We greet visitors at our office and at trade fairs, and want a robot that knows a face and answers for us.
It is a standing reception robot in the shape of our white ant character: no arms, fixed in one place, with a moving head.

1. Volume: 12 a year.
2. Character: a body widest low down, narrowing to a slim neck and to a foot about 330 mm across; a round head with a peaked crown and a dark face; two antennae with lit ends; a staff lanyard and badge. No screws show from the front.
3. Size without leads: at most 600 mm across and 1.9 m tall. Mass: at most 35 kg, for two people to carry.
4. It reads faces 1 m from its camera, with eyes 1.1 to 1.8 m above the floor. It shows answers 1.2 to 1.5 m up, and it speaks and listens.
5. The head turns at least 50° each way at 50°/s, and nods at least 12° up and down at 25°/s. It must not drop when power fails.
6. No gap at the moving neck may exceed 4 mm in any position, because children touch it.
7. It stands free on a 10° slope and takes a 50 N push at face height. Nothing at floor level reaches beyond the foot. Some sites allow drilling.
8. An antenna takes a 20 N sideways pull at its tip.
9. Supply: 12 V DC, at most 80 W, with no mains inside.
10. It holds our mini computer: 115 × 111 × 48 mm, 12 V, 30 W, VESA 75 with M4. Network and USB leads leave at the back.
11. A latching stop halts the head and leaves the computer running.
12. Indoors, 5 to 35 °C.
13. One person can change any drive or circuit board on site with hand tools, leaving the head on.

## Design

**A tall face on a small foot**

The camera belongs about 1.29 m up, yet nothing may spread beyond a 330 mm foot. That makes tipping the first problem. Six levelling feet stand on a 266 mm circle, and their pads end 158 mm from the body's axis, inside the 165 mm that the character's foot allows. The tipping edges are 115 mm from the circle's centre. A nodding head takes about 6 mm of that, leaving 109 mm.

The base plate is 25 mm steel, 304 mm across, and weighs about 13 kg. At an estimated 30 kg in all, the tipping push at the face is 30 × 9.81 × 0.109 / 1.29 = 25 N. An aluminium plate would weigh 4.5 kg and bring that down to about 18 N. Taking 50 N standing free would need edges 225 mm out, which the character's foot forbids. I keep the foot and put two 11 mm holes in the plate for M10 floor anchors. With 50 N at the face they share less than 300 N. Where drilling isn't allowed, a child could pull the robot over, so before release it needs 40 kg of removable steel ballast, fixed to the base plate and centred between the feet: 70 kg in all, where the push asks for 50 × 1.29 / (9.81 × 0.109) = 60 kg. The ballast has to come out in pieces for carrying, which takes a larger opening in the shelf, and leave the bowl's air free. Still to be worked out is how 40 / 7.85 = 5.1 litres of steel fit round the uprights and legs, and how the pieces pass a shelf that is taken up by the computer and boards.

Three 20 × 20 aluminium profiles, 858 mm long, carry a 5 mm top plate at 916 mm. Against 50 N at the face, the front upright works 135 mm from the rear pair: 50 × 1.23 / 0.135 = 456 N, or 32 MPa of direct pull in its M5 screw. Bending at the uprights' end joints is to be tested. A 3 mm aluminium shelf at 243 mm carries the electronics, braces the uprights and centres the bowl.

**Where the head hinges**

Hinging the head at its own centre would balance it. But its lower rim lies 168 mm below that point and would swing 168 × sin 15° = 43 mm sideways, so the neck opening would become a finger trap.

I put the tilt axis inside the neck, 1,088 mm up, at the centre of a ball-shaped collar of 96.7 mm radius that runs smoothly into the body. The head's rim rides 1.5 mm off this ball at every angle. The price is an unbalanced head: an estimated 3.2 kg with its centre up to 70 mm off the axis asks 3.2 × 9.81 × 0.07 = 2.2 N·m.

At the very top of the neck, the lanyard would pass the rim by only about 0.4 mm at the tilt buffer's full squeeze, and a finger could be nipped there. Its top edge therefore lies 40 mm lower, at 1,065 mm, tucked under a hooked guard that keeps it from being pushed up. The guard is an ABS ring, turned, sawn in two and bonded to the two body halves. At full squeeze the head's underside comes down to 1,100 mm, which is 29 mm above the guard's top at 1,071 mm. The 1 mm joint below the collar stays in sight.

**Turning, with the wires in the middle**

A motor on the pan axis would be simplest, but it would stand where the cables must pass. The gearmotor therefore hangs 78 mm behind the axis. A 36-tooth steel pinion drives a 120-tooth aluminium gear. With the 10:1 gearbox the ratio is 33:1, and 60°/s needs 333 rpm.

The head's inertia is about 0.055 kg·m², so reaching 60°/s in 0.1 s takes 0.6 N·m. The motor could pass on 0.34 × 33.3 × 0.85 = 9.6 N·m. The driver is limited to 2 N·m rated and 3 N·m peak, which keeps the steady push at the head's side, 0.18 m out, to 3 / 0.18 = 17 N.

The gear sits on a hollow sleeve with a 35 mm bore, in two 6809 bearings 33 mm apart. A 50 N push at the face loads each with about 50 × 0.4 / 0.033 = 606 N, well inside a static rating of several kilonewtons. The range is ±60°, so six cables can twist in the bore and no slip ring is needed. Their life under that twisting has yet to be proved by a cycling test.

**Nodding without a brake**

A belt or spur drive would let the head fall when power fails, unless a brake were added. A single-start worm with a 60-tooth bronze wheel should hold by itself. Its lead angle is atan(1/20) = 2.9°, which locks down to a friction of 0.05 × cos 20° = 0.047.

At 32% efficiency the motor gives 0.34 × 60 × 0.32 = 6.5 N·m. The rating is 4 N·m, against 2.2 N·m for weight and roughly 1 N·m for acceleration. The worm's thrust is 4 / 0.03 = 133 N at that rating, and about (50 × 0.2 + 2.2) / 0.03 = 407 N when the face is pushed with 50 N. A 6000 bearing clamped both ways takes it, being good for about a quarter of its static rating, 0.25 × 1,960 = 490 N, so none reaches the motor. Backlash of 0.08 mm at 30 mm radius is 0.15° at the head.

Two 8 mm aluminium cheeks carry the tilt bearings, the worm housing and the motor. Two 8 mm arms join the wheel to the head plate. Rubber buffers stop each axis just past its range.

**A white skin with a clean front**

At 12 a year, injection moulds for shells 840 mm tall make no sense, and printing them would mean many joints to fill. Thermoformed ABS, 3.2 mm thick and painted, needs one simple tool per shape. The body splits at its sides, so each half draws straight off.

The front half has no holes. Ribs bonded inside it rest on the top plate and take four screws from behind. The rear half closes over the ribs with four outside screws. The bowl below is a third forming.

ABS grows more than the frame. Over 15 K the shell and bowl together close their seam by (90 − 23) × 10⁻⁶ × 886 × 15 = 0.9 mm, and the gap there is 1.5 mm.

The head, hatch, hatch frame and collar have bosses, hooks and pockets, so they are sintered PA12, filled and painted.

**Face and antennae**

A tinted acrylic visor covers a 6-inch display and a 2-megapixel camera, and the microphones sit behind the ear caps. A fixed camera would have to see 27° up and 11° down, spreading its pixels thinly. With the head tilted back 15° the lens stands at 1.33 m, and eyes at 1.8 m lie only 10° above its axis.

Each antenna is a bent 9 × 1 mm steel tube. A 20 N pull at 254 mm gives 5.1 N·m, or 112 MPa at its foot, where S235 yields at 235 MPa. The root's 6.9 mm spigot, bored 3 mm, is weaker: 5,080 / 31.1 = 163 MPa, against about 375 MPa for 11SMnPb30 as drawn bar.

**Supply, stop and cables**

A sealed adapter outside feeds 12 V at up to 6 A, so 72 W. The motion board blocks reversed polarity and fuses the computer separately from the rest. The stop button opens only the motor supply.

The head's four cables climb the front upright through three guides, pass the sleeve and the cheeks' windows, and enter the head through two grommets above the tilt axis. Air enters through the bowl and leaves by a 60 mm fan in the hatch.

**Putting it together, and getting back in**

The base, uprights, bowl and loaded shelf come first, then the pan unit, the tilt unit and the collar. Front and rear shells follow. The head is built on a bench and set on two dowels. Four screws, reached through the crown, hold it, and the peak snaps in over them.

For service, the lanyard, hatch and rear shell come off and their leads are unplugged. The pan motor drops after its pinion is lifted off and four screws are undone from above. The tilt motor has 16 mm of room below it and needs 13 mm to leave its coupling. The computer comes out through the hatch on its tray. The head's boards are reached by taking off its rear cover.

**Check against the brief**

- Character and hidden screws: met.
- Size: met, 520 mm across and 1,685 mm tall.
- Mass: met by estimate without ballast, about 30 kg. That is over my own 27 kg budget, and the steel base is the reason. With the ballast in, the robot stands at 70 kg and misses the 35 kg. The ballast could travel separately, but whether the limit may be read that way is a question for the buyer, not yet answered.
- Reading faces at 1 m: to be tested with the chosen lens.
- Display height: met, 1.28 to 1.43 m over the whole nod.
- Speech and listening: fitted; to be tested in a noisy hall.
- Head motion: met, ±60° at 60°/s and ±15° at 30°/s.
- Holding without power: to be tested with run-in grease, since the worm locks only above a friction of 0.047.
- Neck gap: met between rim and ball, 1.5 mm at every angle. The lanyard and its guard stay at least 29 mm clear of the head, even at the buffer's full squeeze.
- 10° slope: met by estimate. With the centre of mass at 420 mm, it tips at atan(109/420) = 14.5°.
- 50 N push: missed standing free (25 N); with the floor anchors, to be tested.
- Nothing beyond the foot: met.
- Antenna pull: met in the metal parts; the printed boss and the bonds are to be tested.
- Supply: met, 12 V and 72 W.
- Computer and leads: met, with a VESA 75 tray and M4 screws, and two glands at the back.
- Stop: it latches and cuts only the motors, so the computer runs on. How far the head coasts, and whether the worm then holds it, must be measured. The button sits on the back, out of a visitor's easy reach; that stays open until the buyer accepts it or a second button is added within reach.
- Temperature: the seams have room; cooling at 35 °C is to be tested.
- Service: met for both motors, the computer and the head's boards, by the steps above. The motion board and amplifier unscrew from above; one person's reach to them from behind is to be tried.

Other weak spots remain. The arms' play on their shaft can turn the head by about 0.1°. The neck bearings have no seals beyond their own shields. The model doesn't yet include the ballast and the larger shelf opening, which are needed before release.

design.py (build123d, millimetres) builds the pieces and their assembly, and ends with product, the parts list, where each made piece names the folder of its shop programs. Its other words: bodies: what moves as one, the first standing still; joins: how the copies of a body hold; joints: a tree, each at 0 in the pose drawn; couples: gears, screws, belts and cables; cables: drawn only; order: each copy with the way it comes from, and how far; show: about six seconds of the product at work; yearly: how many are made in a year; spec: the ratings, loads, sizes and flows of such a product; drives: what moves each axis; tools: tool points with their payload; tolerances: datums, sizes and fits that matter, by piece. Part 1 of 3:

FILE: design.py
"""Face-recognition reception robot in the shape of an ant: a standing body, and a head that pans and tilts."""

import functools
import math

from build123d import *


UP, DOWN, FRONT, BACK, RIGHT, LEFT = (0, 0, 1), (0, 0, -1), (0, -1, 0), (0, 1, 0), (1, 0, 0), (-1, 0, 0)
SIDES = (1, -1)
STANDING = (Align.CENTER, Align.CENTER, Align.MIN)
HANGING = (Align.CENTER, Align.CENTER, Align.MAX)
PITCH = {2: 0.4, 3: 0.5, 4: 0.7, 5: 0.8, 8: 1.25, 10: 1.5}
CLEAR = {3: 3.4, 4: 4.5, 5: 5.5}
BOND = 0.2
PROFILE_PLANE = Plane.XZ.rotated((0, 0, -18))  # clear of the openings in the shells

# ---- Body: a profile is its first heading and the (radius, height) ends of its tangent arcs; an oval is its right half, (x, height)
BODY_WALL, BODY_CORNER, SEAM_Z, SEAM_R, NECK_Z = 3.2, 7, 258, 260, 1106
BODY = 89, ((256, 277), (246, 402), (226, 509), (160, 807), (95, NECK_Z))
# The halves hang from the top plate and are free to grow at the bowl
SHELL_TOP_Z, TOP_GAP, BOWL_GAP, SIDE_GAP = 1098, 1, 1.5, 0.5
RIB_T, RIB_W, RIB_Z, RIB_SCREW_X, RIB_REST = 12, 14, (280, 1058), (228, 104), (102, 14)
BELLY_DEPTH = 4
BELLY_EDGE = ((0, 831), (42, 819), (80, 781), (112, 719), (145, 625), (170, 505), (175, 428), (156, 373), (115, 345), (60, 332), (0, 328))
BELLY_FLOOR = ((0, 827), (40, 815.5), (77, 779), (108.5, 717.5), (141.5, 624), (165, 509), (162, 447), (143, 402), (104, 376), (55, 365), (0, 362))
BASE_Z, BOWL_WALL, BOWL_CORNER = 33, 3.2, 20
BOWL_Z = BASE_Z - BOWL_WALL
BOWL = 51, ((163, BOWL_Z), (207, 99), (SEAM_R, SEAM_Z - BOWL_GAP))

# ---- Back: service opening, hatch and connector panel
OPENING_W, OPENING_Z, OPENING_R, SILL_Z, LANDING = 200, (312, 660), 20, 403, 12
HATCH_Z, HATCH_LEAN, HATCH_PAD = 530, 11, 12
HATCH_SCREW_X, HATCH_SCREW_Z, FRAME_SCREW_X, FRAME_SCREW_Z = 90, (432, 632), 110, (345, 490, 635)
SPEAKER_Y, SPEAKER_PITCH, FAN_Y, FAN_PITCH, STOP_Y, STOP_SEAT = -68, 42, 5, 50, 74, (-1.5, -6)
PANEL_W, PANEL_H, PANEL_T, PANEL_Y, PANEL_Z = 168, 70, 1.5, 220, 358
PANEL_SCREWS = [(x * 78, y * 29) for x in SIDES for y in SIDES]
SOCKET_X, POWER_SWITCH_X, GLAND_X = 22, 52, (-22, -52)
PANEL_THREAD, PANEL_FLAT, SOCKET_L, POWER_SWITCH_L = 16, 7, 14, 22

# ---- Frame and electrics
# The feet stand as far out as the bowl allows, round the centre of mass; two holes take M10 floor anchors where a site asks for them
BASE_D, BASE_T, BASE_VENT_D, BOWL_SCREW_R = 304, 25, 90, 125
FOOT_R, FOOT_COUNT, FOOT_Y, ANCHOR_AT, ANCHOR_D = 133, 6, 10, (108, 14), 11
PROFILE, UPRIGHT_R, LEG_R, UPRIGHT_ANGLES = 20, 90, 128, (270, 30, 150)
TOP_Z, TOP_T, TOP_D, TOP_W = 916, 5, 252, 228
SHELF_Z, SHELF_D, SHELF_T = 243, 506, 3
SHELF_TOP = SHELF_Z + SHELF_T
SHELF_WINDOW_D, SHELF_WINDOW_R, SHELF_WINDOW_ANGLES = 76, 200, (28, 90, 152, 203, 240, 270, 300, 337)
UPRIGHT_L, LEG_L = (z - BASE_Z - BASE_T for z in (TOP_Z, SHELF_Z))
BRACKET_T, BRACKET_W, BRACKET_REACH, BRACKET_HEIGHT, BRACKET_FEET = 4, 18, 40, 50, (18, 32)
BRACKET_SLOT, BRACKET_SLOT_Z, BRACKET_TAP_Z, BRACKET_LEAN = (8, 5), 24, 42, 13
LOWER_BRACKET_ANGLES, TOP_BRACKET_ANGLES = (50, 130), (62, 118)
COMPUTER_AT, COMPUTER_SIZE, VESA = (0, 115), (115, 111, 48), 75  # VESA 75
TRAY_T, TRAY_EAR, TRAY_DEPTH = 2, 9, 94
BOARD_AT, BOARD_SIZE, BOARD_PITCH, PCB, STANDOFF = (88, -62), (90, 120), (80, 110), 1.6, 8
BOARD_PLUGS = {"supply": (-1, 50), "computer": (-38, 43), "stop": (12, 51), "fan": (26, 52), "amplifier": (-37, 32), "head": (-37, 14),
               "pan switch": (-37, -6), "tilt switch": (-37, -24), "pan motor": (-20, -52), "tilt motor": (16, -52)}
BOARD_USB = (44, 20)
AMPLIFIER_AT, AMPLIFIER_PITCH = (5, -5), (44, 30)
GUIDE_Z, GUIDE_BORE, GUIDE_OFFSET, GUIDE_T = (400, 555, 710), 32, 23, 4

# ---- Pan: heights from the top plate's underside; turned pieces are steps of (diameter, from, to)
# The gearmotor's four screws stand clear of both gears' tips, so that it comes off with the neck in place
PAN_MODULE, PAN_TEETH, PINION_TEETH, PAN_BACKLASH, PAN_RANGE = 1, 120, 36, 0.12, 60
PAN_CENTRES = PAN_MODULE * (PAN_TEETH + PINION_TEETH) / 2
PAN_BEARING, PAN_BEARING_Z, FLANGE_CIRCLE = (45, 58, 7), (-43, -10), 80  # 6809
SUPPORT = ((68, -47, -8), (96, -8, 0), (65.8, 0, 4.5)), ((54, -47, -43), (58, -43, 4.5))
RETAINER = ((57.9, -2.7, TOP_T), (92, TOP_T, 8)), ((54, -2.7, 8),)
SLEEVE = ((42, -55, -45.5), (39.5, -45.5, -42.5), (45, -42.5, -3), (50.96, -3, 15)), ((35, -55, 15),)
SLEEVE_THREAD, SLEEVE_SCREW_R = (42, 1.5), 21.5
SPACER_L = PAN_BEARING_Z[1] - PAN_BEARING_Z[0] - PAN_BEARING[2]
INNER_SPACER, OUTER_SPACER = (50, 45.2), (57.8, 54)
LOCK_RING = ((51, -55, -43),), ((42, -55, -43),)
GEAR_Z, GEAR_FACE = 13, 8
PAN_GEAR = ((PAN_MODULE * (PAN_TEETH + 2), GEAR_Z, GEAR_Z + GEAR_FACE), (53.8, GEAR_Z + GEAR_FACE, 25)), ((51, GEAR_Z, 15), (35, 15, 25))
GEARMOTOR_L, GEARBOX_L, GEARMOTOR_SHAFT, GEARMOTOR_FLAT = 90, 35, (8, 22), 3.5
PINION = ((18, 4, 12), (PAN_MODULE * (PINION_TEETH + 2), 12, 22)), ((GEARMOTOR_SHAFT[0], 4, 22),)
PINION_SCREW_Z = 8
MOTOR_W, MOTOR_L, MOTOR_DRIVER_L, MOTOR_PITCH, MOTOR_PILOT, MOTOR_SHAFT, MOTOR_FLAT = 42.3, 55, 15, 31, 22, 24, 2  # NEMA 17
POST_R, POST_ANGLES, ROD_D, POST_L = 75, (-18, -162, 54, 126), 10, 141
BUFFER_BORE, BUFFER_D, BUFFER_L = 9.7, 14, 40
PAN_SWITCH_R, PAN_SWITCH_ANGLE, SWITCH_L = 73, -33, 30
TABLE_Z, TABLE_T, TABLE_D, LUG_R, LUG_W = TOP_Z + GEAR_Z + GEAR_FACE, 6, 108, 80, 12
TABLE_SCREWS = [(x * 43, y * 14) for x in SIDES for y in SIDES]

# ---- Tilt: (y, z) from the tilt axis
TILT_Z, TILT_RANGE, TILT_STOP = 1088, 15, 16
WORM_MODULE, WORM_D, WHEEL_TEETH, WHEEL_FACE, WORM_BACKLASH = 1, 20, 60, 12, 0.08
WORM_LEAD, LEAD_ANGLE = math.pi * WORM_MODULE, math.degrees(math.atan(WORM_MODULE / WORM_D))
WHEEL_D = WORM_MODULE * WHEEL_TEETH
WORM_Y = (WORM_D + WHEEL_D) / 2
WORM = ((8, -48, -30.5), (10.01, -30.5, -24), (13, -24, -13), (WORM_D + 2 * WORM_MODULE, -13, 13), (13, 13, 24), (10.01, 24, 30.5), (8.8, 30.5, 32), (10, 32, 39)), ()
WORM_FLAT, WORM_THREAD = (3.5, -38), (10, 0.75)
# The upper bearing takes the worm's thrust both ways: a nut clamps its inner ring on the worm, and the cap its outer ring, which stands proud of the housing; the lower one floats
LOWER_BEARING, LOWER_BEARING_Z, UPPER_BEARING, UPPER_BEARING_Z = (10, 22, 6), -30, (10, 26, 8), 24  # 6900 and 6000
LOWER_FLOAT, UPPER_PROUD, CAP_Z = 1, 0.2, UPPER_BEARING_Z + UPPER_BEARING[2]
WHEEL_HUB, ARM_T, ARM_TOP, ARM_SCREW_Y, WHEEL_SCREW_R = 10, 8, 107, 10, 14.5
WHEEL = ((40, -WHEEL_HUB, -WHEEL_FACE / 2), (WHEEL_D + 3 * WORM_MODULE, -WHEEL_FACE / 2, WHEEL_FACE / 2), (40, WHEEL_FACE / 2, WHEEL_HUB)), ((14, -WHEEL_HUB, WHEEL_HUB),)
WHEEL_DOWEL, WHEEL_DOWEL_L = (0, -WHEEL_SCREW_R), 35  # tight in both arms and the wheel, which it clocks to each other
TILT_BEARING = (12, 24, 6)  # 6901
TILT_SHAFT = ((12.01, -28, -21.9), (13.97, -21.9, -WHEEL_HUB), (14.05, -WHEEL_HUB, WHEEL_HUB), (13.97, WHEEL_HUB, 21.9), (12.01, 21.9, 28)), ()
CHEEK_X, CHEEK_T, CHEEK_FOOT_Y, MOTOR_PLATE_Z, MOTOR_PLATE_T = 22, 8, 21, -70, 4
# The motor hangs 16 over the turntable: with its plate unscrewed it drops 13, out of the coupling, and leaves backward
CHEEK_MID, CHEEK_FOOT = CHEEK_X + CHEEK_T / 2, TABLE_Z + TABLE_T - TILT_Z
CHEEK = ((-28, CHEEK_FOOT), (28, CHEEK_FOOT), (28, MOTOR_PLATE_Z), (58, MOTOR_PLATE_Z), (58, 30), (-40, 41), (-51, 8), (-51, -10), (-28, -50))
CHEEK_WINDOW, CHEEK_WINDOW_AT, WINDOW_CORNER, MOTOR_PLATE_SCREW_Y = (30, 62), (-2, -71), 10, (39, 52)
STOP_ROD_Y, TILT_SWITCH_AT = -42, (-30, 30)
HOUSING_Y, HOUSING_Z, HOUSING_WINDOW, CAP_T = (24, 58), (-34, CAP_Z - UPPER_PROUD), (20, 44), 5
HOUSING_SCREWS, HOUSING_DOWELS, DOWEL_SLIP = [(52, z * 14) for z in SIDES], [(30, z * 14) for z in SIDES], 4.05
HOUSING_BORE = ((19, HOUSING_Z[0], LOWER_BEARING_Z - LOWER_FLOAT), (LOWER_BEARING[1], LOWER_BEARING_Z - LOWER_FLOAT, -23),
                (23.5, -23, UPPER_BEARING_Z), (UPPER_BEARING[1], UPPER_BEARING_Z, HOUSING_Z[1]))
CAP_SCREWS = [(x * 13, y * 10.5) for x in SIDES for y in SIDES]  # close round the bearing, so that they don't bow the cap
COUPLING_Z, COUPLING_SCREW_Z = 12.5, (4.5, 19.5)

# ---- Neck collar: a ball about the tilt axis that runs flush into the body, so that the head's rim closes on no shoulder
BALL_R = math.hypot(BODY[1][-1][0], NECK_Z - TILT_Z)
BALL_GAP, COLLAR_WALL, COLLAR_TOP, COLLAR_BORE_R, COLLAR_FLANGE_T, COLLAR_SPIGOT_R = 1.5, 3, 72, 68, 4, 92.6
COLLAR_Z = TOP_Z + TOP_T + POST_L - TILT_Z

# ---- Head: from its centre
HEAD_Z, HEAD_WALL, HEAD_SEAM_Y, SEAM_GAP, LIP, LIP_GAP = 1300, 3, 70, 0.4, 6, 130
HEAD = 1, ((70, -169), (103, -164), (145, -134), (182, -46), (172, 81), (119, 145), (81, 160), (30, 167))
VISOR = ((0, 131), (45, 126), (85, 114), (113, 95), (131, 67), (137, 34), (128, 0), (98, -27), (50, -43), (0, -48))
SURROUND = ((0, 150), (49, 145), (97, 130), (131, 105), (150, 70), (156, 30), (145, -11), (109, -45), (54, -63), (0, -68))
FACE_T, FACE_LEAN, LEDGE, LEDGE_T = 2.2, 14, 8, 2.7
VISOR_GAP, SURROUND_LAND = 0.3, 0.9  # the surround's lip ends blunt at the visor, since a feather edge doesn't print
WINDOW, WINDOW_Z, DISPLAY, CARRIER_Y, CARRIER_T, BAFFLE_T, BAFFLE_SQUEEZE = (133, 72), 62, (142, 84, 5), -120, 2, 2, 0.6
CARRIER_SCREWS, DRIVER_PITCH = [(x * 78, y * 30) for x in SIDES for y in SIDES], (58, 49)
HEAD_BOARD_AT, HEAD_BOARD_SIZE, HEAD_BOARD_PITCH = (-55, 0), (34, 76), (26, 68)
HEAD_PLUGS = {"right lamp": (-8, 22), "left lamp": (8, 22), "supply": (-8, 7), "display": (8, 7), "right microphone": (-8, -8), "left microphone": (8, -8), "sound": (-8, -23)}
PORT_D, PORT_Z, PORT_SEAT_Y, CAMERA_PITCH = 55, -10, -166, 34
PORT = ((61, -12, 0), (PORT_D - BOND, 0, 14)), ((17, -12, 14),)
PORT_MOUTH = ((8.5, 8), (24, 14))
PEAK_R, PEAK_SEAT_Z, PEAK_TIP, PEAK_FLANK, PEAK_WALL = 60, 162, (15, 194.5, 200), (40, 174), 2.5
CROWN_HOLE_R, CROWN_CATCH_Z, SNAP_T, SNAP_W, SNAP_BARB = 48, 141, 2.2, 14, 0.6
EAR_D, EAR_SEAT_R, EAR_Z, EAR_BACK, MICROPHONE = 60, 178, -8, 5, (13, 6)
HEAD_PLATE_Z, HEAD_PLATE_T, CABLE_HOLE_X = TILT_Z + ARM_TOP - HEAD_Z, 5, 46
CABLE_SLOT, HEAD_CABLE_D, HEAD_CABLE_Y, GROMMET_LIP = (28, 44), 4.5, 7, 2
HEAD_BOSSES = [(s * x, y) for s in SIDES for x, y in ((120, 45), (100, -85))]
COVER_BOSSES, COVER_SEAT = [(s * x, z) for s in SIDES for x, z in ((131, 95), (145, -70))], 4
COVER_HOOK, COVER_HOOK_W = ((72.2, 157), (72.2, 159.55), (73, 159.55), (76, 157.7), (76, 157)), 14  # (y, z); it stands 0.7 into the cover's wall

# ---- Antennae
ANTENNA_ROOT, ANTENNA_SPLAY, ANTENNA_BOSS = (97, 154), 20, (34, 12)
STALK_D, STALK_WALL, STALK_STRAIGHT, STALK_BEND, STALK_BEND_R = 9, 1, 55, 9, 400
# An M8 stud, a shank with a flat that keys it and limits the nut's squeeze, a flange, and a way for the lamp's lead
ROOT, ROOT_FLAT = (((8, -26, -14.8), (6.4, -14.8, -11.8), (12, -11.8, 0), (20, 0, 2), (6.9, 2, 14)), ((3, -26, 14),)), 5
CUP_SPIGOT, CUP_FLARE, CUP_TOP, CUP_BORE = (6.9, -10), (19, 16), (9.8, 22), 4
BULB_D, BULB_L, BULB_CUT, BULB_BORE = 38, 70, 5, (10, 26)

# ---- Lanyard and badge
LANYARD_TAIL = 24, 20  # where both ends run into the clip
LANYARD_W, LANYARD_V, BADGE_TURN = 14, ((0, 1003), (29, 1018), (60, 1030), (84, 1046), (104, 1064)), 6
# The webbing's top edge, and the guard's foot, seat and top from there; the head's underside comes down to 1100 at the tilt buffer's full squeeze
LANYARD_Z, LANYARD_GUARD = 1065, (-4, 0.3, 6)
BADGE, BADGE_Z, BADGE_LEAN = (78, 118, 2), 913, 12.45


# ==== Geometry shared by the pieces

def at(point, way=UP, x=None):
    """A place whose z runs along way."""
    return Location(Plane(point, x_dir=x, z_dir=way))


def polar(radius, angle):
    return radius * math.cos(math.radians(angle)), radius * math.sin(math.radians(angle))


def ring(radius, count, start=45):
    return [polar(radius, start + 360 * k / count) for k in range(count)]


def grid(pitch, centre=(0, 0)):
    """The corners of a square or oblong hole pattern."""
    wide, high = pitch if isinstance(pitch, tuple) else (pitch, pitch)
    return [(centre[0] + x * wide / 2, centre[1] + y * high / 2) for x in SIDES for y in SIDES]


def drilled(start, way, d, depth, **more):
    """A hole made by a drill; depth is that of the full diameter."""
    return {"at": tuple(start), "along": tuple(way), "d": d, "depth": depth, **more}


def tapped(start, way, size, length, through=False, pitch=None):
    """A metric tapped hole with length of full thread."""
    pitch = pitch or PITCH[size]
    return drilled(start, way, round(size - pitch, 1), length + 3 * pitch, tap=size, pitch=pitch, tap_depth=length + (2 * pitch if through else 0))


def cutters(holes):
    """The room that each hole takes: countersink, thread at its major diameter, core hole and drill point."""
    rooms = []
    for hole in holes:
        r, mouth = hole["d"] / 2, []
        if "tap" in hole:
            mouth = [(hole["tap"] / 2, 0), (hole["tap"] / 2, hole["tap_depth"]), (r, hole["tap_depth"])]
        elif "countersink" in hole:
            mouth = [(hole["countersink"] / 2, 0), (r, hole["countersink"] / 2 - r)]
        points = [(0, 0), *(mouth or [(r, 0)]), (r, hole["depth"]), (0, hole["depth"] + 0.6 * r)]
        section = Face(Wire.make_polygon([(x, 0, z) for x, z in points]))
        rooms.append(at(hole["at"], hole["along"]) * Solid.revolve(section, 360, Axis.Z))
    return rooms


def flank(steps, way, edge=0.5):
    """(radius, z) along the steps of a turned piece, outside (way 1) or inside (-1), with its standing corners chamfered."""
    points = []
    for k, (d, start, end) in enumerate(steps):
        for z, inward, other in ((start, 1, k - 1), (end, -1, k + 1)):
            proud = not 0 <= other < len(steps) or way * (d - steps[other][0]) > 3 * edge
            points += ([(d / 2 - way * edge, z), (d / 2, z + inward * edge)] if proud else [(d / 2, z)])[::inward]
    return points


def half_section(points):
    with BuildSketch(Plane.XZ) as section:
        Polygon(*points, align=None)
    return section.sketch


def turned(outside, inside=(), edge=0.5):
    """The half section of a turned piece."""
    skin = flank(outside, 1, edge)
    bore = flank(inside, -1, edge) if inside else [(0, skin[0][1]), (0, skin[-1][1])]
    return half_section(skin + bore[::-1])


def tooth_side(module, teeth, backlash, addendum=1):
    """(radius, degrees from the tooth's middle) at the root, foot, pitch circle and tip of an involute tooth of 20 degrees."""
    pressure, pitch = math.radians(20), module * teeth / 2
    base, root = pitch * math.cos(pressure), pitch - 1.25 * module
    low = max(base, root + 0.25 * module)

    def half(radius):
        roll = math.acos(base / radius)
        return math.degrees(math.pi / teeth / 2 - backlash / pitch / 2 + math.tan(pressure) - pressure - math.tan(roll) + roll)

    return [(root, half(low) + math.degrees(0.25 * module / root)), *((r, half(r)) for r in (low, pitch, pitch + addendum * module))]


def gear_outline(module, teeth, backlash):
    """Spur teeth, with the middle of a gap on +x."""
    side = tooth_side(module, teeth, backlash)
    root, tip = side[0][0], side[-1][0]
    edges = []
    for k in range(teeth):
        middle = (k + 0.5) * 360 / teeth
        rising, falling = ([polar(r, middle + s * a) for r, a in side] for s in (-1, 1))
        edges += [Edge.make_line(*rising[:2]), Edge.make_three_point_arc(*rising[1:]), Edge.make_three_point_arc(rising[3], polar(tip, middle), falling[3]),
                  Edge.make_three_point_arc(*falling[:0:-1]), Edge.make_line(*falling[1::-1]), Edge.make_line(falling[0], polar(root, middle + 360 / teeth - side[0][1]))]
    return Face(Wire(edges))


@functools.cache
def meridian(profile, inset=0):
    """The chain of tangent arcs of a profile, or its parallel further in."""
    heading, points = Vector(*polar(1, profile[0])), profile[1]
    arcs = []
    for start, end in zip(points, points[1:]):
        arc = Edge.make_tangent_arc(start, heading, end)
        heading = arc % 1
        arcs.append(Edge.make_three_point_arc(*(arc @ t + (arc % t).rotate(Axis.Z, 90) * inset for t in (0, 0.5, 1))))
    return Wire(arcs)


def radius_at(profile, z):
    arc = next(e for e in meridian(profile).edges() if (e @ 0).Y <= z <= (e @ 1).Y)
    centre = arc.arc_center
    return centre.X + math.copysign(math.sqrt(arc.radius ** 2 - (z - centre.Y) ** 2), (arc @ 0.5).X - centre.X)


@functools.cache
def swell(profile, inset=0):
    """The solid of revolution inside a profile."""
    curve = meridian(profile, inset)
    start, end = curve @ 0, curve @ 1
    with BuildPart() as solid:
        with BuildSketch(PROFILE_PLANE):
            with BuildLine():
                add(curve)
                Polyline(end, (0, end.Y), (0, start.Y), start)
            make_face()
        revolve(axis=Axis.Z)
    return solid.part


def whole(half):
    return [*half, *((-x, z) for x, z in half[-2:0:-1])]


def loop(points):
    """A smooth closed curve; loops of as many points loft point to point."""
    return Wire([Edge.make_spline(points, periodic=True, parameters=list(range(len(points) + 1)))])


def rod(place, d, start, end):
    """A cylinder along the z of a place."""
    return place * Solid.make_cylinder(d / 2, end - start, Plane.XY.offset(start))


def block(place, size, start, end, corner=0, centre=(0, 0)):
    """An oblong prism along the z of a place."""
    with BuildPart() as prism:
        with BuildSketch(Plane.XY.offset(start)):
            with Locations(centre):
                RectangleRounded(*size, corner) if corner else Rectangle(*size)
        extrude(amount=end - start)
    return place * prism.part


def with_flat(d, flat):
    """A circle with a flat on +x."""
    with BuildSketch(mode=Mode.PRIVATE) as section:
        Circle(d / 2)
        with Locations((flat, 0)):
            Rectangle(d, d, align=(Align.MIN, Align.CENTER), mode=Mode.SUBTRACT)
    return section.sketch


def plate(sketch, thickness, holes=()):
    """A flat piece: its blank, and the holes drilled afterwards."""
    with BuildPart() as flat:
        extrude(sketch, thickness)
        if holes:
            add(cutters(holes), mode=Mode.SUBTRACT)
    return flat.part


def lathed(steps, holes=(), edge=0.5):
    """A turned piece, and the holes drilled afterwards."""
    with BuildPart() as round_piece:
        revolve(turned(*steps, edge), Axis.Z)
        if holes:
            add(cutters(holes), mode=Mode.SUBTRACT)
    return round_piece.part


def on_body(x, z):
    """The place on the body's back, with z along its normal."""
    r = radius_at(BODY, z)
    y, slope = math.sqrt(r * r - x * x), (radius_at(BODY, z - 5) - radius_at(BODY, z + 5)) / 10
    return at((x, y, z), (x / r, y / r, slope))


def on_face(x, z):
    return Vector(x, -math.sqrt(radius_at(HEAD, z) ** 2 - x * x), z)


def on_bracket(height, lean=0):
    """A place on the outer face of a bracket's leg."""
    out_z, out_x = polar(height, lean)
    return at((out_x, 0, out_z), (math.cos(math.radians(lean)), 0, -math.sin(math.radians(lean))), BACK)


def wall_bracket(angle, z, lean, gap):
    """A bracket that stands on the shelf, or leans and hangs under the top plate, and its screw's place on the shell; gap is the wall's curve over the leg."""
    stand = Pos(0, 0, z) * Rot(180 if lean else 0, 0, 0)
    screw = on_bracket(BRACKET_TAP_Z, lean) * Pos(0, 0, BODY_WALL + gap)
    spot = (stand * screw).position
    place = Rot(0, 0, angle) * Pos(radius_at(BODY, spot.Z) - spot.X, 0) * stand
    return place, place * screw


HERE = Location()
REAR = at((0, 0, 0), BACK, LEFT)
FACE = at((0, 0, 0), FRONT, RIGHT)
GAZE = FACE * Rot(-FACE_LEAN, 0, 0)
HATCH = at((0, radius_at(BODY, HATCH_Z), HATCH_Z), (0, *polar(1, HATCH_LEAN)), LEFT)
HATCH_SCREWS = [on_body(s * HATCH_SCREW_X, z) for s in SIDES for z in HATCH_SCREW_Z]
FRAME_SCREWS = [on_body(s * FRAME_SCREW_X, z) for s in SIDES for z in FRAME_SCREW_Z]
PANEL = at((0, PANEL_Y, PANEL_Z), BACK, LEFT)
UPRIGHTS, LEGS = ([polar(r, a) for a in UPRIGHT_ANGLES] for r in (UPRIGHT_R, LEG_R))
LOWER_BRACKETS, LOWER_SHELL_SCREWS = zip(*(wall_bracket(a, SHELF_TOP, 0, 0.25) for a in LOWER_BRACKET_ANGLES))
TOP_BRACKETS, UPPER_SHELL_SCREWS = zip(*(wall_bracket(a, TOP_Z, BRACKET_LEAN, 0.3) for a in TOP_BRACKET_ANGLES))
SHELL_SCREWS = [*LOWER_SHELL_SCREWS, *UPPER_SHELL_SCREWS]
RIB_BRACKETS = [Pos(s * x, RIB_T / 2, z) * Rot(0, 0, -90) * Rot(turn, 0, 0) for x, z, turn in zip(RIB_SCREW_X, (SHELF_TOP, TOP_Z), (0, 180)) for s in SIDES]
RIB_SCREWS = list(zip(RIB_SCREW_X, (SHELF_TOP + BRACKET_SLOT_Z, TOP_Z - BRACKET_SLOT_Z)))
SHELF_BRACKET_SCREWS, TOP_BRACKET_SCREWS = ([tuple((b * Pos(-x, 0)).position)[:2] for b in brackets for x in BRACKET_FEET]
                                            for brackets in ([*RIB_BRACKETS[:2], *LOWER_BRACKETS], [*RIB_BRACKETS[2:], *TOP_BRACKETS]))
FEET, ANCHORS = [(x, y + FOOT_Y) for x, y in ring(FOOT_R, FOOT_COUNT, 0)], [(s * ANCHOR_AT[0], ANCHOR_AT[1]) for s in SIDES]
POSTS = [polar(POST_R, a) for a in POST_ANGLES]
BOWL_SCREWS, FLANGE_SCREWS, SLEEVE_SCREWS = ring(BOWL_SCREW_R, 3, 90), ring(FLANGE_CIRCLE / 2, 4), ring(SLEEVE_SCREW_R, 4)
WHEEL_SCREWS = ring(WHEEL_SCREW_R, 3, 90)
CHEEK_FEET = [(x * CHEEK_MID, y * CHEEK_FOOT_Y) for x in SIDES for y in SIDES]
MOTOR_PLATE_SCREWS = [(s * CHEEK_MID, y) for s in SIDES for y in MOTOR_PLATE_SCREW_Y]
ARM_DOWELS = [(s * (WHEEL_HUB + ARM_T / 2), 0) for s in SIDES]
ARM_SCREWS = [(x, s * ARM_SCREW_Y) for x, _ in ARM_DOWELS for s in SIDES]
EARS = [at((*polar(EAR_SEAT_R, a), EAR_Z), (*polar(1, a), 0)) for a in (EAR_BACK, 180 - EAR_BACK)]
ANTENNAE = [Rot(0, 0, a) * Pos(ANTENNA_ROOT[0], 0, ANTENNA_ROOT[1]) * Rot(0, ANTENNA_SPLAY, 0) for a in (0, 180)]
CARRIER = at((0, CARRIER_Y, WINDOW_Z), BACK, LEFT)
PORT_SEAT = at((0, PORT_SEAT_Y, PORT_Z), FRONT, RIGHT)
INSERT = {3: (4, 6), 4: (5.6, 8)}  # hole and length of the heat-set inserts


def insert_hole(place, size):
    d, length = INSERT[size]
    return rod(place, d, -length - 1, 0)


# ==== Body shells

def belly(inset):
    """The shallow oval sunk into the front; its bevel widens downward."""
    rims, floors = ([Rot(0, 0, 180) * on_body(-x, z) for x, z in whole(half)] for half in (BELLY_EDGE, BELLY_FLOOR))
    edge, floor = [], []
    for k, (a, b) in enumerate(zip(rims, floors)):
        across = (rims[(k + 1) % len(rims)].position - rims[k - 1].position).cross(-a.z_axis.direction).normalized()
        mitre = across * inset * math.tan(math.atan(BELLY_DEPTH / (a.position - b.position).dot(across)) / 2)
        edge.append((a * Pos(0, 0, -inset)).position + mitre)
        floor.append((b * Pos(0, 0, -inset - BELLY_DEPTH)).position + mitre)
    outer, inner = ([p + (p - q) * 0.5 for p, q in zip(a, b)] for a, b in ((edge, floor), (floor, edge)))
    sections = [[Vector(p.X, -300, p.Z) for p in outer], outer, inner, [Vector(p.X, -40, p.Z) for p in inner]]
    return Solid.make_loft([loop(s) for s in sections], ruled=True) - swell(BODY, inset + BELLY_DEPTH)


def body_section(inset):
    """Half a section of the body's outside, or of the inside of its wall; it runs on past both ends of the shells to the forming tool's rounded ends."""
    curve, band = meridian(BODY, inset), Vector(SEAM_R - inset, SEAM_Z)
    foot, top = 2 * band - curve @ 0, curve @ 1
    with BuildSketch() as section:
        with BuildLine():
            add(curve)
            Polyline(top, (0, top.Y + 10), (0, foot.Y - 25), foot, curve @ 0)
        make_face()
        fillet([section.vertices().sort_by_distance(corner)[0] for corner in (foot, top)], BODY_CORNER)
    return section.sketch


@functools.cache
def body_form(inset=0):
    with BuildPart() as form:
        revolve(PROFILE_PLANE * body_section(inset), Axis.Z)
        add(belly(inset), mode=Mode.SUBTRACT)
    return form.part


def body_half(side):
    """The wall behind (1) or before (-1) the side seams."""
    with BuildPart() as half:
        add(body_form())
        add(block(HERE, (600, 300), SEAM_Z, SHELL_TOP_Z, centre=(0, side * (150 + SIDE_GAP / 2))), mode=Mode.INTERSECT)
        add(body_form(BODY_WALL), mode=Mode.SUBTRACT)
    return half.part


def service_opening(grow=0, low=None, high=None):
    """The opening in the back, seen from behind, or the part of it above low or below high."""
    bottom, top = OPENING_Z
    with BuildSketch() as opening:
        with Locations((0, (bottom + top) / 2)):
            RectangleRounded(OPENING_W + 2 * grow, top - bottom + 2 * grow, OPENING_R + grow)
        if low or high:
            split(bisect_by=Plane.XZ.offset(-(low or high)), keep=Keep.BOTTOM if low else Keep.TOP)
    return opening.sketch


def from_behind(sketch):
    return REAR * Solid.extrude(Pos(0, 0, 100) * sketch.face(), (0, 0, 200))


def make_body_shell():
    return body_half(-1)


REAR_SHELL_HOLES = [drilled(p.position, -p.z_axis.direction, d, BODY_WALL + 1) for d, places in ((6, SHELL_SCREWS), (CLEAR[4], FRAME_SCREWS)) for p in places]


def make_rear_shell():
    """Comes off backward after four screws, and lays the pan gears, both motors and the electrics open."""
    with BuildPart() as shell:
        add(body_half(1))
        add(from_behind(service_opening()), mode=Mode.SUBTRACT)
        add([rod(at(h["at"], h["along"]), h["d"], -1, h["depth"]) for h in REAR_SHELL_HOLES], mode=Mode.SUBTRACT)
    return shell.part


def rib_blank():
    """Half of its edge is bonded into the front shell, and the rear shell closes over the rest; one lug rests on the top plate, two take screws."""
    outer, inner = (meridian(BODY, BODY_WALL + BOND + width) for width in (0, RIB_W))
    with BuildSketch() as blank:
        with BuildLine():
            add([outer, inner])
            for end in (0, 1):
                Line(outer @ end, inner @ end)
        make_face()
        with Locations((0, RIB_Z[0])):
            Rectangle(SEAM_R, RIB_Z[1] - RIB_Z[0], align=Align.MIN, mode=Mode.INTERSECT)
        for (x, z), size in zip(RIB_SCREWS, ((28, 34), (34, 20))):
            with Locations((x - 10, z - 10)):
                RectangleRounded(*size, 3, align=Align.MIN)
        with Locations((RIB_REST[0], TOP_Z + TOP_T)):
            RectangleRounded(20, RIB_REST[1], 3, align=Align.MIN)
    return blank.sketch


RIB_HOLES = [drilled((*p, RIB_T), DOWN, INSERT[4][0], RIB_T + 1) for p in RIB_SCREWS]


def make_seam_rib():
    return plate(rib_blank(), RIB_T, RIB_HOLES)


def skirt_blank():
    """A bow from one seam rib to the other, flush with their lower ends, which keeps the front shell's lower edge over the bowl's rim."""
    # Bonded to the shell and to both seam ribs with methacrylate adhesive
    outer = radius_at(BODY, RIB_Z[0] + RIB_T / 2) - BODY_WALL - BOND
    with BuildSketch() as blank:
        Circle(outer)
        Circle(outer - RIB_W, mode=Mode.SUBTRACT)
        split(bisect_by=Plane.XZ.offset(RIB_T / 2 + BOND))
    return blank.sketch


def make_skirt_rib():
    return plate(skirt_blank(), RIB_T)


def bowl_form(inset=0, rise=0):
    """The bowl's outside, or its inside carried on by rise past the rim."""
    curve = meridian(BOWL, inset)
    rim = curve @ 1 + (curve % 1) * rise
    with BuildPart() as form:
        with BuildSketch(PROFILE_PLANE) as section:
            with BuildLine():
                add(curve)
                Polyline(curve @ 1, *([rim] if rise else []), (0, rim.Y), (0, (curve @ 0).Y), curve @ 0)
            make_face()
            if inset:
                split(bisect_by=Plane.XZ.offset(-BASE_Z), keep=Keep.BOTTOM)
            fillet(section.vertices().group_by(Axis.Y)[0].sort_by(Axis.X)[-1], BOWL_CORNER - inset)
        revolve(axis=Axis.Z)
    return form.part


BOWL_VENTS = [(0, 0), *ring(13, 6, 0), *ring(26, 12, 0), *ring(39, 18, 0)]
BOWL_HOLES = [drilled((*p, BOWL_Z), UP, d, BOWL_WALL + 1) for d, spots in ((22, FEET), (12, UPRIGHTS + LEGS + ANCHORS), (6, BOWL_SCREWS + BOWL_VENTS)) for p in spots]


def make_bowl():
    with BuildPart() as bowl:
        add(bowl_form())
        add(bowl_form(BOWL_WALL, 5), mode=Mode.SUBTRACT)
        add(cutters(BOWL_HOLES), mode=Mode.SUBTRACT)
    return bowl.part


def make_hatch_frame():
    """Screwed inside the opening: a landing for the hatch, and a sill with the connector panel's pocket."""
    landing = BODY_WALL + 0.05
    with BuildPart() as frame:
        add(from_behind(service_opening(LANDING)) & swell(BODY))
        add(swell(BODY, landing + 3), mode=Mode.SUBTRACT)
        add(from_behind(service_opening(2 * LANDING)) - from_behind(service_opening(-0.5, high=SILL_Z)) - swell(BODY, landing), mode=Mode.SUBTRACT)
        add(block(PANEL, (PANEL_W + 8, PANEL_H + 8), -8, 50, 7) & swell(BODY, 2))
        add(block(PANEL, (PANEL_W + 2, PANEL_H + 2), 0, 60, 4), mode=Mode.SUBTRACT)
        add(block(PANEL, (PANEL_W - 26, PANEL_H - 10), -10, 1, 4), mode=Mode.SUBTRACT)
        add(block(REAR, (OPENING_W - 42, OPENING_Z[1] - SILL_Z - 30), 100, 300, 12, (0, (OPENING_Z[1] + SILL_Z) / 2)), mode=Mode.SUBTRACT)
        add([rod(p, 13, -14, -landing - 1) for p in HATCH_SCREWS])
        add([rod(p, 13, -14, 0) & swell(BODY, landing) for p in FRAME_SCREWS])
        add([rod(p, INSERT[4][0], -15, 0) for p in HATCH_SCREWS + FRAME_SCREWS], mode=Mode.SUBTRACT)
        add([insert_hole(PANEL * Pos(*p), 3) for p in PANEL_SCREWS], mode=Mode.SUBTRACT)
    return frame.part


HATCH_INNER = [HATCH * Pos(0, y, -HATCH_PAD) * Rot(0, 180, 0) for y in (SPEAKER_Y, FAN_Y)]


def make_hatch():
    speaker, fan = HATCH_INNER
    stop = HATCH * Pos(0, STOP_Y)
    with BuildPart() as hatch:
        add(from_behind(service_opening(-0.5, low=SILL_Z + 1)) & swell(BODY))
        add(swell(BODY, BODY_WALL), mode=Mode.SUBTRACT)
        for place, pitch, bore in ((speaker, SPEAKER_PITCH, 48), (fan, FAN_PITCH, 57)):
            add((block(place, (pitch + 12, pitch + 12), -HATCH_PAD - 2, 0, 6) - rod(place, bore, -20, 1)) & swell(BODY, 2))
            add([insert_hole(place * Pos(*p), 3) for p in grid(pitch)], mode=Mode.SUBTRACT)
        add([rod(speaker * Pos(*p), 4, -20, 0) for p in [(0, 0), *ring(7, 6, 0), *ring(14, 12, 0), *ring(20, 16, 0)]], mode=Mode.SUBTRACT)
        add([block(fan, (2 * math.sqrt(27 ** 2 - (abs(y) + 2) ** 2), 4), -20, 0, 1.9, (0, y)) for y in range(-21, 22, 7)], mode=Mode.SUBTRACT)
        add(rod(stop, 38, STOP_SEAT[1], STOP_SEAT[0] - 1))
        add([rod(stop, 32, STOP_SEAT[0], 5), rod(stop, 22.3, -10, 0)], mode=Mode.SUBTRACT)  # IEC 60947-5-1 hole
        add([rod(p, d, start, 3) for p in HATCH_SCREWS for d, start in ((CLEAR[4] + 0.5, -6), (9, -1))], mode=Mode.SUBTRACT)
    return hatch.part


def panel_blank():
    with BuildSketch() as blank:
        RectangleRounded(PANEL_W, PANEL_H, 3)
        with Locations((SOCKET_X, 0), (POWER_SWITCH_X, 0)):
            add(with_flat(PANEL_THREAD + 0.2, PANEL_FLAT + 0.1), mode=Mode.SUBTRACT)
        with Locations(*PANEL_SCREWS):
            Circle(CLEAR[3] / 2 + 0.2, mode=Mode.SUBTRACT)
        with Locations(*((x, 0) for x in GLAND_X)):
            Circle(6.2, mode=Mode.SUBTRACT)
    return blank.sketch


def make_connector_panel():
    return plate(panel_blank(), PANEL_T)


def make_neck_collar():
    shoulder, spigot = SHELL_TOP_Z - TILT_Z + TOP_GAP, COLLAR_SPIGOT_R
    with BuildPart() as collar:
        with BuildSketch(PROFILE_PLANE):
            Circle(BALL_R)
            Circle(BALL_R - COLLAR_WALL, mode=Mode.SUBTRACT)
            Polygon((0, shoulder), (BALL_R + 1, shoulder), (BALL_R + 1, COLLAR_TOP), (0, COLLAR_TOP), align=None, mode=Mode.INTERSECT)
            Polygon((COLLAR_BORE_R, COLLAR_Z), (spigot - 1, COLLAR_Z), (spigot, COLLAR_Z + 1), (spigot, shoulder), (BALL_R - 2, shoulder), (BALL_R - 3, shoulder + 4),
                    (spigot - 3, shoulder + 4), (spigot - 3, COLLAR_Z + COLLAR_FLANGE_T), (COLLAR_BORE_R, COLLAR_Z + COLLAR_FLANGE_T), align=None)
        revolve(axis=Axis.Z)
        add([rod(Pos(*p, COLLAR_Z), 12, 0, INSERT[4][1] + 4) for p in POSTS])
        add([insert_hole(at((*p, COLLAR_Z), DOWN), 4) for p in POSTS], mode=Mode.SUBTRACT)
    return collar.part


# ==== Frame

def base_blank():
    with BuildSketch() as blank:
        Circle(BASE_D / 2)
        Circle(BASE_VENT_D / 2, mode=Mode.SUBTRACT)
    return blank.sketch


BASE_HOLES = [*(tapped((*p, 0), UP, 10, BASE_T, True) for p in FEET), *(tapped((*p, 0), UP, 5, 11) for p in BOWL_SCREWS),
              *(drilled((*p, 0), UP, d, BASE_T + 1) for d, spots in ((CLEAR[5], UPRIGHTS + LEGS), (ANCHOR_D, ANCHORS)) for p in spots)]


def make_base_plate():
    return plate(base_blank(), BASE_T, BASE_HOLES)


def profile_outline():
    """20 x 20 aluminium profile with four 6 mm slots."""
    half = PROFILE / 2
    slot = [(half, 3.1), (8.2, 3.1), (8.2, 5.5), (6.6, 5.5), (3.9, 2.8)]
    side = [(half - 1, -half), (half, 1 - half), *((x, -y) for x, y in slot), *slot[::-1]]
    return [(x * c - y * s, x * s + y * c) for c, s in ((1, 0), (0, 1), (-1, 0), (0, -1)) for x, y in side]


PROFILE_CORE = 4.2


def profile_taps(length):
    return [tapped((0, 0, 0), UP, 5, 17), tapped((0, 0, length), DOWN, 5, 17)]


def profile_bar(length):
    with BuildPart() as bar:
        with BuildSketch():
            Polygon(*profile_outline(), align=None)
            Circle(PROFILE_CORE / 2, mode=Mode.SUBTRACT)
        extrude(amount=length)
        add([rod(at(h["at"], h["along"]), h["tap"], 0, h["tap_depth"]) for h in profile_taps(length)], mode=Mode.SUBTRACT)
    return bar.part


def make_upright():
    return profile_bar(UPRIGHT_L)


def make_shelf_leg():
    return profile_bar(LEG_L)


def bracket_holes(lean):
    leg = on_bracket(BRACKET_TAP_Z, lean)
    return [*(tapped((-x, 0, 0), UP, 4, BRACKET_T, True) for x in BRACKET_FEET), tapped(leg.position, -leg.z_axis.direction, 4, BRACKET_T, True)]


def bracket(lean):
    """An angle whose leg leans outward; the slot takes a rib's screw, the tapped hole one of the rear shell."""
    tip, heel = Vector(*polar(BRACKET_HEIGHT, 90 - lean)), (-BRACKET_T * math.tan(math.radians(45 - lean / 2)), BRACKET_T)
    with BuildPart() as angle:
        with BuildSketch(Plane.XZ) as section:
            Polygon((-BRACKET_REACH, 0), (0, 0), tip, tip + Vector(*polar(BRACKET_T, 180 - lean)), heel, (-BRACKET_REACH, BRACKET_T), align=None)
            for corner, radius in (((0, 0), 2 * BRACKET_T), (heel, BRACKET_T)):
                fillet(section.vertices().sort_by_distance((*corner, 0))[0], radius)
        extrude(amount=BRACKET_W / 2, both=True)
        with BuildSketch(Plane(on_bracket(BRACKET_SLOT_Z, lean))):
            SlotOverall(*BRACKET_SLOT, rotation=90)
        extrude(amount=-BRACKET_T, mode=Mode.SUBTRACT)
        add(cutters(bracket_holes(lean)), mode=Mode.SUBTRACT)
    return angle.part


def make_shell_bracket():
    return bracket(0)


def make_top_bracket():
    return bracket(BRACKET_LEAN)


def shelf_blank():
    """Its rim centres the bowl, and its square holes brace and clock the uprights."""
    with BuildSketch() as blank:
        Circle(SHELF_D / 2)
        with PolarLocations(UPRIGHT_R, 3, UPRIGHT_ANGLES[0]):
            RectangleRounded(PROFILE + 0.6, PROFILE + 0.6, 1.5, mode=Mode.SUBTRACT)
        windows = [polar(SHELF_WINDOW_R, a) for a in SHELF_WINDOW_ANGLES]
        for d, spots in ((CLEAR[5], LEGS), (CLEAR[4], SHELF_BRACKET_SCREWS), (10, grid(VESA, COMPUTER_AT)), (26, ANCHORS), (SHELF_WINDOW_D, windows)):
            with Locations(*spots):
                Circle(d / 2, mode=Mode.SUBTRACT)
        with Locations((-BOARD_AT[0], BOARD_AT[1])):
            RectangleRounded(90, 90, 20, mode=Mode.SUBTRACT)
    return blank.sketch


SHELF_STANDOFFS = grid(BOARD_PITCH, BOARD_AT) + grid(AMPLIFIER_PITCH, AMPLIFIER_AT)
TRAY_STUDS = [(COMPUTER_AT[0] + s * (COMPUTER_SIZE[0] / 2 + TRAY_EAR), COMPUTER_AT[1]) for s in SIDES]
SHELF_HOLES = [drilled((*p, SHELF_T), DOWN, d, SHELF_T + 1) for d, spots in ((4.2, SHELF_STANDOFFS), (4, TRAY_STUDS)) for p in spots]


def make_shelf():
    return plate(shelf_blank(), SHELF_T, SHELF_HOLES)


def tray_blank(size, pitch, screw):
    """Screwed under a bought unit; it drops over two studs of the shelf, and comes out by the hatch."""
    reach = size[0] / 2 + TRAY_EAR
    with BuildSketch() as blank:
        RectangleRounded(2 * reach + 14, TRAY_DEPTH, 8)
        with Locations(*grid(pitch)):
            Circle(CLEAR[screw] / 2, mode=Mode.SUBTRACT)
        with Locations(*((s * reach, 0) for s in SIDES)):
            Circle(CLEAR[4] / 2 + 0.25, mode=Mode.SUBTRACT)
    return blank.sketch


def make_computer_tray():
    return plate(tray_blank(COMPUTER_SIZE, VESA, 4), TRAY_T)


def make_cable_guide():
    with BuildPart() as guide:
        with BuildSketch(Plane.XY.offset(-20)):
            with Locations((0, GUIDE_OFFSET)):
                Circle(GUIDE_BORE / 2 + 3)
            Rectangle(18, 8, align=(Align.CENTER, Align.MIN))
            with Locations((0, GUIDE_OFFSET)):
                Circle(GUIDE_BORE / 2, mode=Mode.SUBTRACT)
        extrude(amount=8)
        add(block(REAR, (18, 29), 0, GUIDE_T, centre=(0, -5.5)))
        add(rod(REAR, CLEAR[5], -1, GUIDE_T + 1), mode=Mode.SUBTRACT)
    return guide.part


def top_blank():
    with BuildSketch() as blank:
        Circle(TOP_D / 2)
        Rectangle(TOP_W, TOP_D + 2, mode=Mode.INTERSECT)
        Circle(33, mode=Mode.SUBTRACT)
        with Locations((0, PAN_CENTRES)):
            Circle(MOTOR_PILOT / 2 + 0.1, mode=Mode.SUBTRACT)
        with Locations(*UPRIGHTS, *FLANGE_SCREWS):
            Circle(CLEAR[5] / 2, mode=Mode.SUBTRACT)
        with Locations(polar(PAN_SWITCH_R, PAN_SWITCH_ANGLE)):
            Circle(4.2, mode=Mode.SUBTRACT)
    return blank.sketch


TOP_HOLES = [drilled((*p, TOP_T), DOWN, CLEAR[size], TOP_T + 1) for size, spots in ((3, grid(MOTOR_PITCH, (0, PAN_CENTRES))), (4, POSTS + TOP_BRACKET_SCREWS)) for p in spots]


def make_top_plate():
    return plate(top_blank(), TOP_T, TOP_HOLES)


def board_blank(size, pitch):
    with BuildSketch() as blank:
        RectangleRounded(*size, 3)
        with Locations(*grid(pitch)):
            Circle(1.6, mode=Mode.SUBTRACT)
    return blank.sketch


def make_motion_board():
    return plate(board_blank(BOARD_SIZE, BOARD_PITCH), PCB)


# ==== Pan

SUPPORT_HOLES = [tapped((*p, 0), DOWN, 5, 8, True) for p in FLANGE_SCREWS]
RETAINER_HOLES = [drilled((*p, 8), DOWN, CLEAR[5], 4) for p in FLANGE_SCREWS]
SLEEVE_HOLES = [tapped((*p, 15), DOWN, 4, 11.5) for p in SLEEVE_SCREWS]
LOCK_RING_HOLES = [drilled((s * 25.5, 0, -51), (-s, 0, 0), 4, 2) for s in SIDES]
PAN_GEAR_HOLES = [*(drilled((*p, 25), DOWN, CLEAR[4], 11) for p in SLEEVE_SCREWS), *(tapped((*p, GEAR_Z + GEAR_FACE), DOWN, 4, GEAR_FACE, True) for p in TABLE_SCREWS)]
PINION_HOLES = [{**tapped((PINION[0][0][0] / 2, 0, PINION_SCREW_Z), LEFT, 3, 7), "depth": 9}]


def make_neck_support():
    return lathed(SUPPORT, SUPPORT_HOLES)


def make_bearing_retainer():
    return lathed(RETAINER, RETAINER_HOLES)


def make_neck_sleeve():
    return lathed(SLEEVE, SLEEVE_HOLES)


def spacer_steps(sizes):
    return [((d, 0, SPACER_L),) for d in sizes]


def make_inner_spacer():
    return lathed(spacer_steps(INNER_SPACER), edge=0.3)


def make_outer_spacer():
    return lathed(spacer_steps(OUTER_SPACER), edge=0.3)


def make_lock_ring():
    return lathed(LOCK_RING, LOCK_RING_HOLES)

def spur_gear(steps, teeth, holes):
    with BuildPart() as gear:
        revolve(turned(*steps, 0.3), Axis.Z)
        d, low, high = max(steps[0])
        extrude(Pos(0, 0, low) * (Face(Wire.make_circle(d)) - gear_outline(PAN_MODULE, teeth, PAN_BACKLASH)), high - low, dir=UP, mode=Mode.SUBTRACT)
        add(cutters(holes), mode=Mode.SUBTRACT)
    return gear.part


def make_pan_gear():
    return spur_gear(PAN_GEAR, PAN_TEETH, PAN_GEAR_HOLES)


def make_pan_pinion():
    return spur_gear(PINION, PINION_TEETH, PINION_HOLES)


def end_taps(length):
    return [tapped((0, 0, 0), UP, 4, 10), tapped((0, 0, length), DOWN, 4, 10)]


def make_collar_post():
    return lathed((((ROD_D, 0, POST_L),), ()), end_taps(POST_L))


def table_blank():
    with BuildSketch() as blank:
        Circle(TABLE_D / 2)
        Rectangle(LUG_W, LUG_R, align=(Align.CENTER, Align.MAX))
        fillet(blank.vertices().filter_by(lambda v: v.Y < -TABLE_D / 4), 3)
        Circle(27, mode=Mode.SUBTRACT)
    return blank.sketch


TABLE_HOLES = [*(drilled((*p, 0), UP, CLEAR[4], TABLE_T + 1) for p in TABLE_SCREWS), *(drilled((*p, 0), UP, CLEAR[4], TABLE_T + 1, countersink=9.4) for p in CHEEK_FEET)]


def make_turntable():
    """Carries the cheeks; its lug trips the home switch and meets the buffers."""
    return plate(table_blank(), TABLE_T, TABLE_HOLES)


# ==== Tilt

def cheek_outline():
    with BuildSketch() as outline:
        Polygon(*CHEEK, align=None)
        fillet(outline.vertices().filter_by(lambda v: v.Y > MOTOR_PLATE_Z + 1), 6)
        fillet(outline.vertices().sort_by_distance((*CHEEK[2], 0))[0], 4.5)
        with Locations(CHEEK_WINDOW_AT):
            RectangleRounded(*CHEEK_WINDOW, WINDOW_CORNER, mode=Mode.SUBTRACT)
    return outline.sketch


def cheek_edge_taps(side):
    spots = [(s * CHEEK_FOOT_Y, CHEEK_FOOT, 4, 11.5) for s in SIDES] + [(y, MOTOR_PLATE_Z, 3, 7.5) for y in MOTOR_PLATE_SCREW_Y]
    return [tapped((y, z, side * CHEEK_T / 2), BACK, size, length) for y, z, size, length in spots]


CHEEK_BORES = {CLEAR[4]: [*HOUSING_SCREWS, (STOP_ROD_Y, 0)], DOWEL_SLIP: HOUSING_DOWELS, 8: [TILT_SWITCH_AT], 20: [(0, 0)]}


def make_right_cheek():
    with BuildPart() as cheek:
        extrude(cheek_outline(), CHEEK_T)
        revolve(half_section([(0, 0), *flank(((TILT_BEARING[1], 0, TILT_BEARING[2]),), -1)[:2], (TILT_BEARING[1] / 2, TILT_BEARING[2]), (0, TILT_BEARING[2])]), Axis.Z, mode=Mode.SUBTRACT)
        add([rod(Pos(*p), d, 0, CHEEK_T) for d, spots in CHEEK_BORES.items() for p in spots], mode=Mode.SUBTRACT)
        add(cutters(cheek_edge_taps(1)), mode=Mode.SUBTRACT)
    return cheek.part


def make_left_cheek():
    with BuildPart() as cheek:
        add(make_right_cheek())
        mirror(about=Plane.XY, mode=Mode.REPLACE)
    return cheek.part


HOUSING_SIDE_HOLES = [hole for s in SIDES for hole in (*(tapped((s * CHEEK_X, y - WORM_Y, z), (-s, 0, 0), 4, 9.2) for y, z in HOUSING_SCREWS),
                                                       *(drilled((s * CHEEK_X, y - WORM_Y, z), (-s, 0, 0), 4, 9, ream=4) for y, z in HOUSING_DOWELS))]
HOUSING_CAP_HOLES = [tapped((*p, HOUSING_Z[1]), DOWN, 3, 7.5) for p in CAP_SCREWS]


def make_worm_housing():
    front, back = (y - WORM_Y for y in HOUSING_Y)
    with BuildPart() as housing:
        add(block(HERE, (2 * CHEEK_X, back - front), *HOUSING_Z, centre=(0, (front + back) / 2)))
        add([rod(HERE, *step) for step in HOUSING_BORE], mode=Mode.SUBTRACT)
        mouths = housing.edges().filter_by(GeomType.CIRCLE)
        chamfer([e for d, _, top in HOUSING_BORE[1::2] for e in mouths if abs(e.radius - d / 2) + abs(e.center().Z - top) < 0.01], 0.5)
        add(block(FACE, HOUSING_WINDOW, 7, 20, 4), mode=Mode.SUBTRACT)
        add(cutters(HOUSING_SIDE_HOLES + HOUSING_CAP_HOLES), mode=Mode.SUBTRACT)
    return housing.part


def cap_blank():
    with BuildSketch() as blank:
        RectangleRounded(2 * CHEEK_X - 2, 30, 3)
        Circle(UPPER_BEARING[1] / 2 - 2, mode=Mode.SUBTRACT)
    return blank.sketch


CAP_HOLES = [drilled((*p, CAP_T), DOWN, CLEAR[3], CAP_T + 1) for p in CAP_SCREWS]


def make_worm_cap():
    """Bears on the outer ring only; its four screws are tightened crosswise to 0.5 N m."""
    return plate(cap_blank(), CAP_T, CAP_HOLES)


def motor_plate_blank():
    half = [(CHEEK_X - 1, 19), (CHEEK_X - 1, 33.5), (CHEEK_X + CHEEK_T + 1, 33.5), (CHEEK_X + CHEEK_T + 1, 57), (CHEEK_X - 1, 62)]
    with BuildSketch() as blank:
        Polygon(*half, *((-x, y) for x, y in half[::-1]), align=None)
        fillet(blank.vertices(), 2)
        with Locations((0, WORM_Y)):
            Circle(MOTOR_PILOT / 2 + 0.1, mode=Mode.SUBTRACT)
        with Locations(*grid(MOTOR_PITCH, (0, WORM_Y)), *MOTOR_PLATE_SCREWS):
            Circle(CLEAR[3] / 2, mode=Mode.SUBTRACT)
    return blank.sketch


def make_motor_plate():
    return plate(motor_plate_blank(), MOTOR_PLATE_T)


def make_tilt_shaft():
    return lathed(TILT_SHAFT, edge=0.4)


def make_stop_rod():
    return lathed((((ROD_D, 0, 2 * CHEEK_X),), ()), end_taps(2 * CHEEK_X))


def arm_blank():
    """The hub, the column up to the head plate, and a fork whose prongs meet the stop rod's buffer."""
    inner = BUFFER_D / 2
    prong = [Vector(-r, off).rotate(Axis.Z, -TILT_STOP) for r, off in ((32, inner), (49, inner), (49, inner + 8), (14, inner + 8))]
    upper, lower = [(p.X, p.Y) for p in prong], [(p.X, -p.Y) for p in prong]
    column = [(11, ARM_TOP - 27), (17, ARM_TOP - 15), (17, ARM_TOP)]
    with BuildSketch() as blank:
        Polygon(*upper[::-1], *lower, (0, -21), (12, -17), (20, -6), (20, 8), (11, 22), *column, *((-y, z) for y, z in column[::-1]), (-11, 26), align=None)
        fillet(blank.vertices(), 2)
    return blank.sketch


ARM_BORE = WHEEL[1][0][0]
ARM_HUB_HOLES = [drilled((*p, ARM_T), DOWN, d, ARM_T + 1) for d, spots in ((ARM_BORE, [(0, 0)]), (4, [WHEEL_DOWEL]), (CLEAR[4], WHEEL_SCREWS)) for p in spots]
ARM_TOP_HOLES = [*(tapped((s * ARM_SCREW_Y, ARM_TOP, ARM_T / 2), FRONT, 4, 10.5) for s in SIDES), drilled((0, ARM_TOP, ARM_T / 2), FRONT, 4, 12, ream=4)]


def make_head_arm():
    return plate(arm_blank(), ARM_T, ARM_HUB_HOLES + ARM_TOP_HOLES)


# ==== Head

def head_plate_blank():
    half = [(60, -98), (108, -94), (129, 20), (129, 54), (60, 54)]
    with BuildSketch() as blank:
        Polygon(*half, *((-x, y) for x, y in half[::-1]), align=None)
        fillet(blank.vertices(), 8)
        with Locations(*HEAD_BOSSES, *ARM_SCREWS):
            Circle(CLEAR[4] / 2 + 0.25, mode=Mode.SUBTRACT)
        with Locations(*((s * CABLE_HOLE_X, 0) for s in SIDES)):
            RectangleRounded(*CABLE_SLOT, WINDOW_CORNER, mode=Mode.SUBTRACT)
        with Locations(*((s * 90, -18) for s in SIDES)):
            RectangleRounded(30, 80, 10, mode=Mode.SUBTRACT)
        with Locations(ARM_DOWELS[1]):
            SlotOverall(7, 4.2, mode=Mode.SUBTRACT)
        with Locations((0, -62)):
            RectangleRounded(110, 36, 10, mode=Mode.SUBTRACT)
    return blank.sketch


HEAD_PLATE_HOLES = [drilled((*ARM_DOWELS[0], 0), UP, 4.1, HEAD_PLATE_T + 1, countersink=5.5)]


def make_head_plate():
    """A hole and a slot take the arms' dowels, which centre the head on the ball."""
    return plate(head_plate_blank(), HEAD_PLATE_T, HEAD_PLATE_HOLES)


def visor_outline(grow=0):
    """The visor as seen along its own normal."""
    curve = Edge.make_spline([Vector(x, on_face(x, z).dot(GAZE.y_axis.direction)) for x, z in whole(VISOR)], periodic=True)
    spots = [k / 48 for k in range(48)]
    return Face(loop([curve @ t + (curve % t).rotate(Axis.Z, 90) * grow for t in spots]))


def visor_prism(grow=0):
    return Solid.extrude(Pos(0, 0, 40) * visor_outline(grow), (0, 0, 200))


def cone_through(rays):
    """A cone from the head's centre through a loop of points on the face."""
    return Solid.make_loft([loop([ray * (y / ray.Y) for ray in rays]) for y in (-200, -50)], ruled=True)


@functools.cache
def face_cone(shrink=0):
    """A cone from the head's centre through the surround's outer edge, so that this edge stands square to the skin."""
    middle, rays = GAZE.z_axis.direction, []
    for x, z in whole(SURROUND):
        spot = on_face(x, z)
        ray = spot.normalized()
        rays.append(spot + (middle - ray * middle.dot(ray)).normalized() * shrink)
    return cone_through(rays)


def slab(start, end):
    return block(REAR, (500, 500), start, end)


def neck_room():
    return Pos(0, 0, TILT_Z - HEAD_Z) * Solid.make_sphere(BALL_R + BALL_GAP)


def cover_webs(start, end):
    """The rear cover's screw bosses, each run out to the wall."""
    return [REAR * Pos(-x, z) * Rot(0, 0, math.degrees(math.atan2(z, -x))) * block(HERE, (60, 13), start, end, 6, (23.5, 0)) for x, z in COVER_BOSSES]


def cover_hook(play=0):
    """A barb on top of the shell's lip. It keeps the rear cover on while its screws are worked; the cover comes off with its foot swung out."""
    with BuildPart() as hook:
        with BuildSketch(Plane.YZ):
            Polygon(*COVER_HOOK, align=None)
            if play:
                offset(amount=play, kind=Kind.INTERSECTION)
        extrude(amount=COVER_HOOK_W / 2 + play, both=True)
    return hook.part
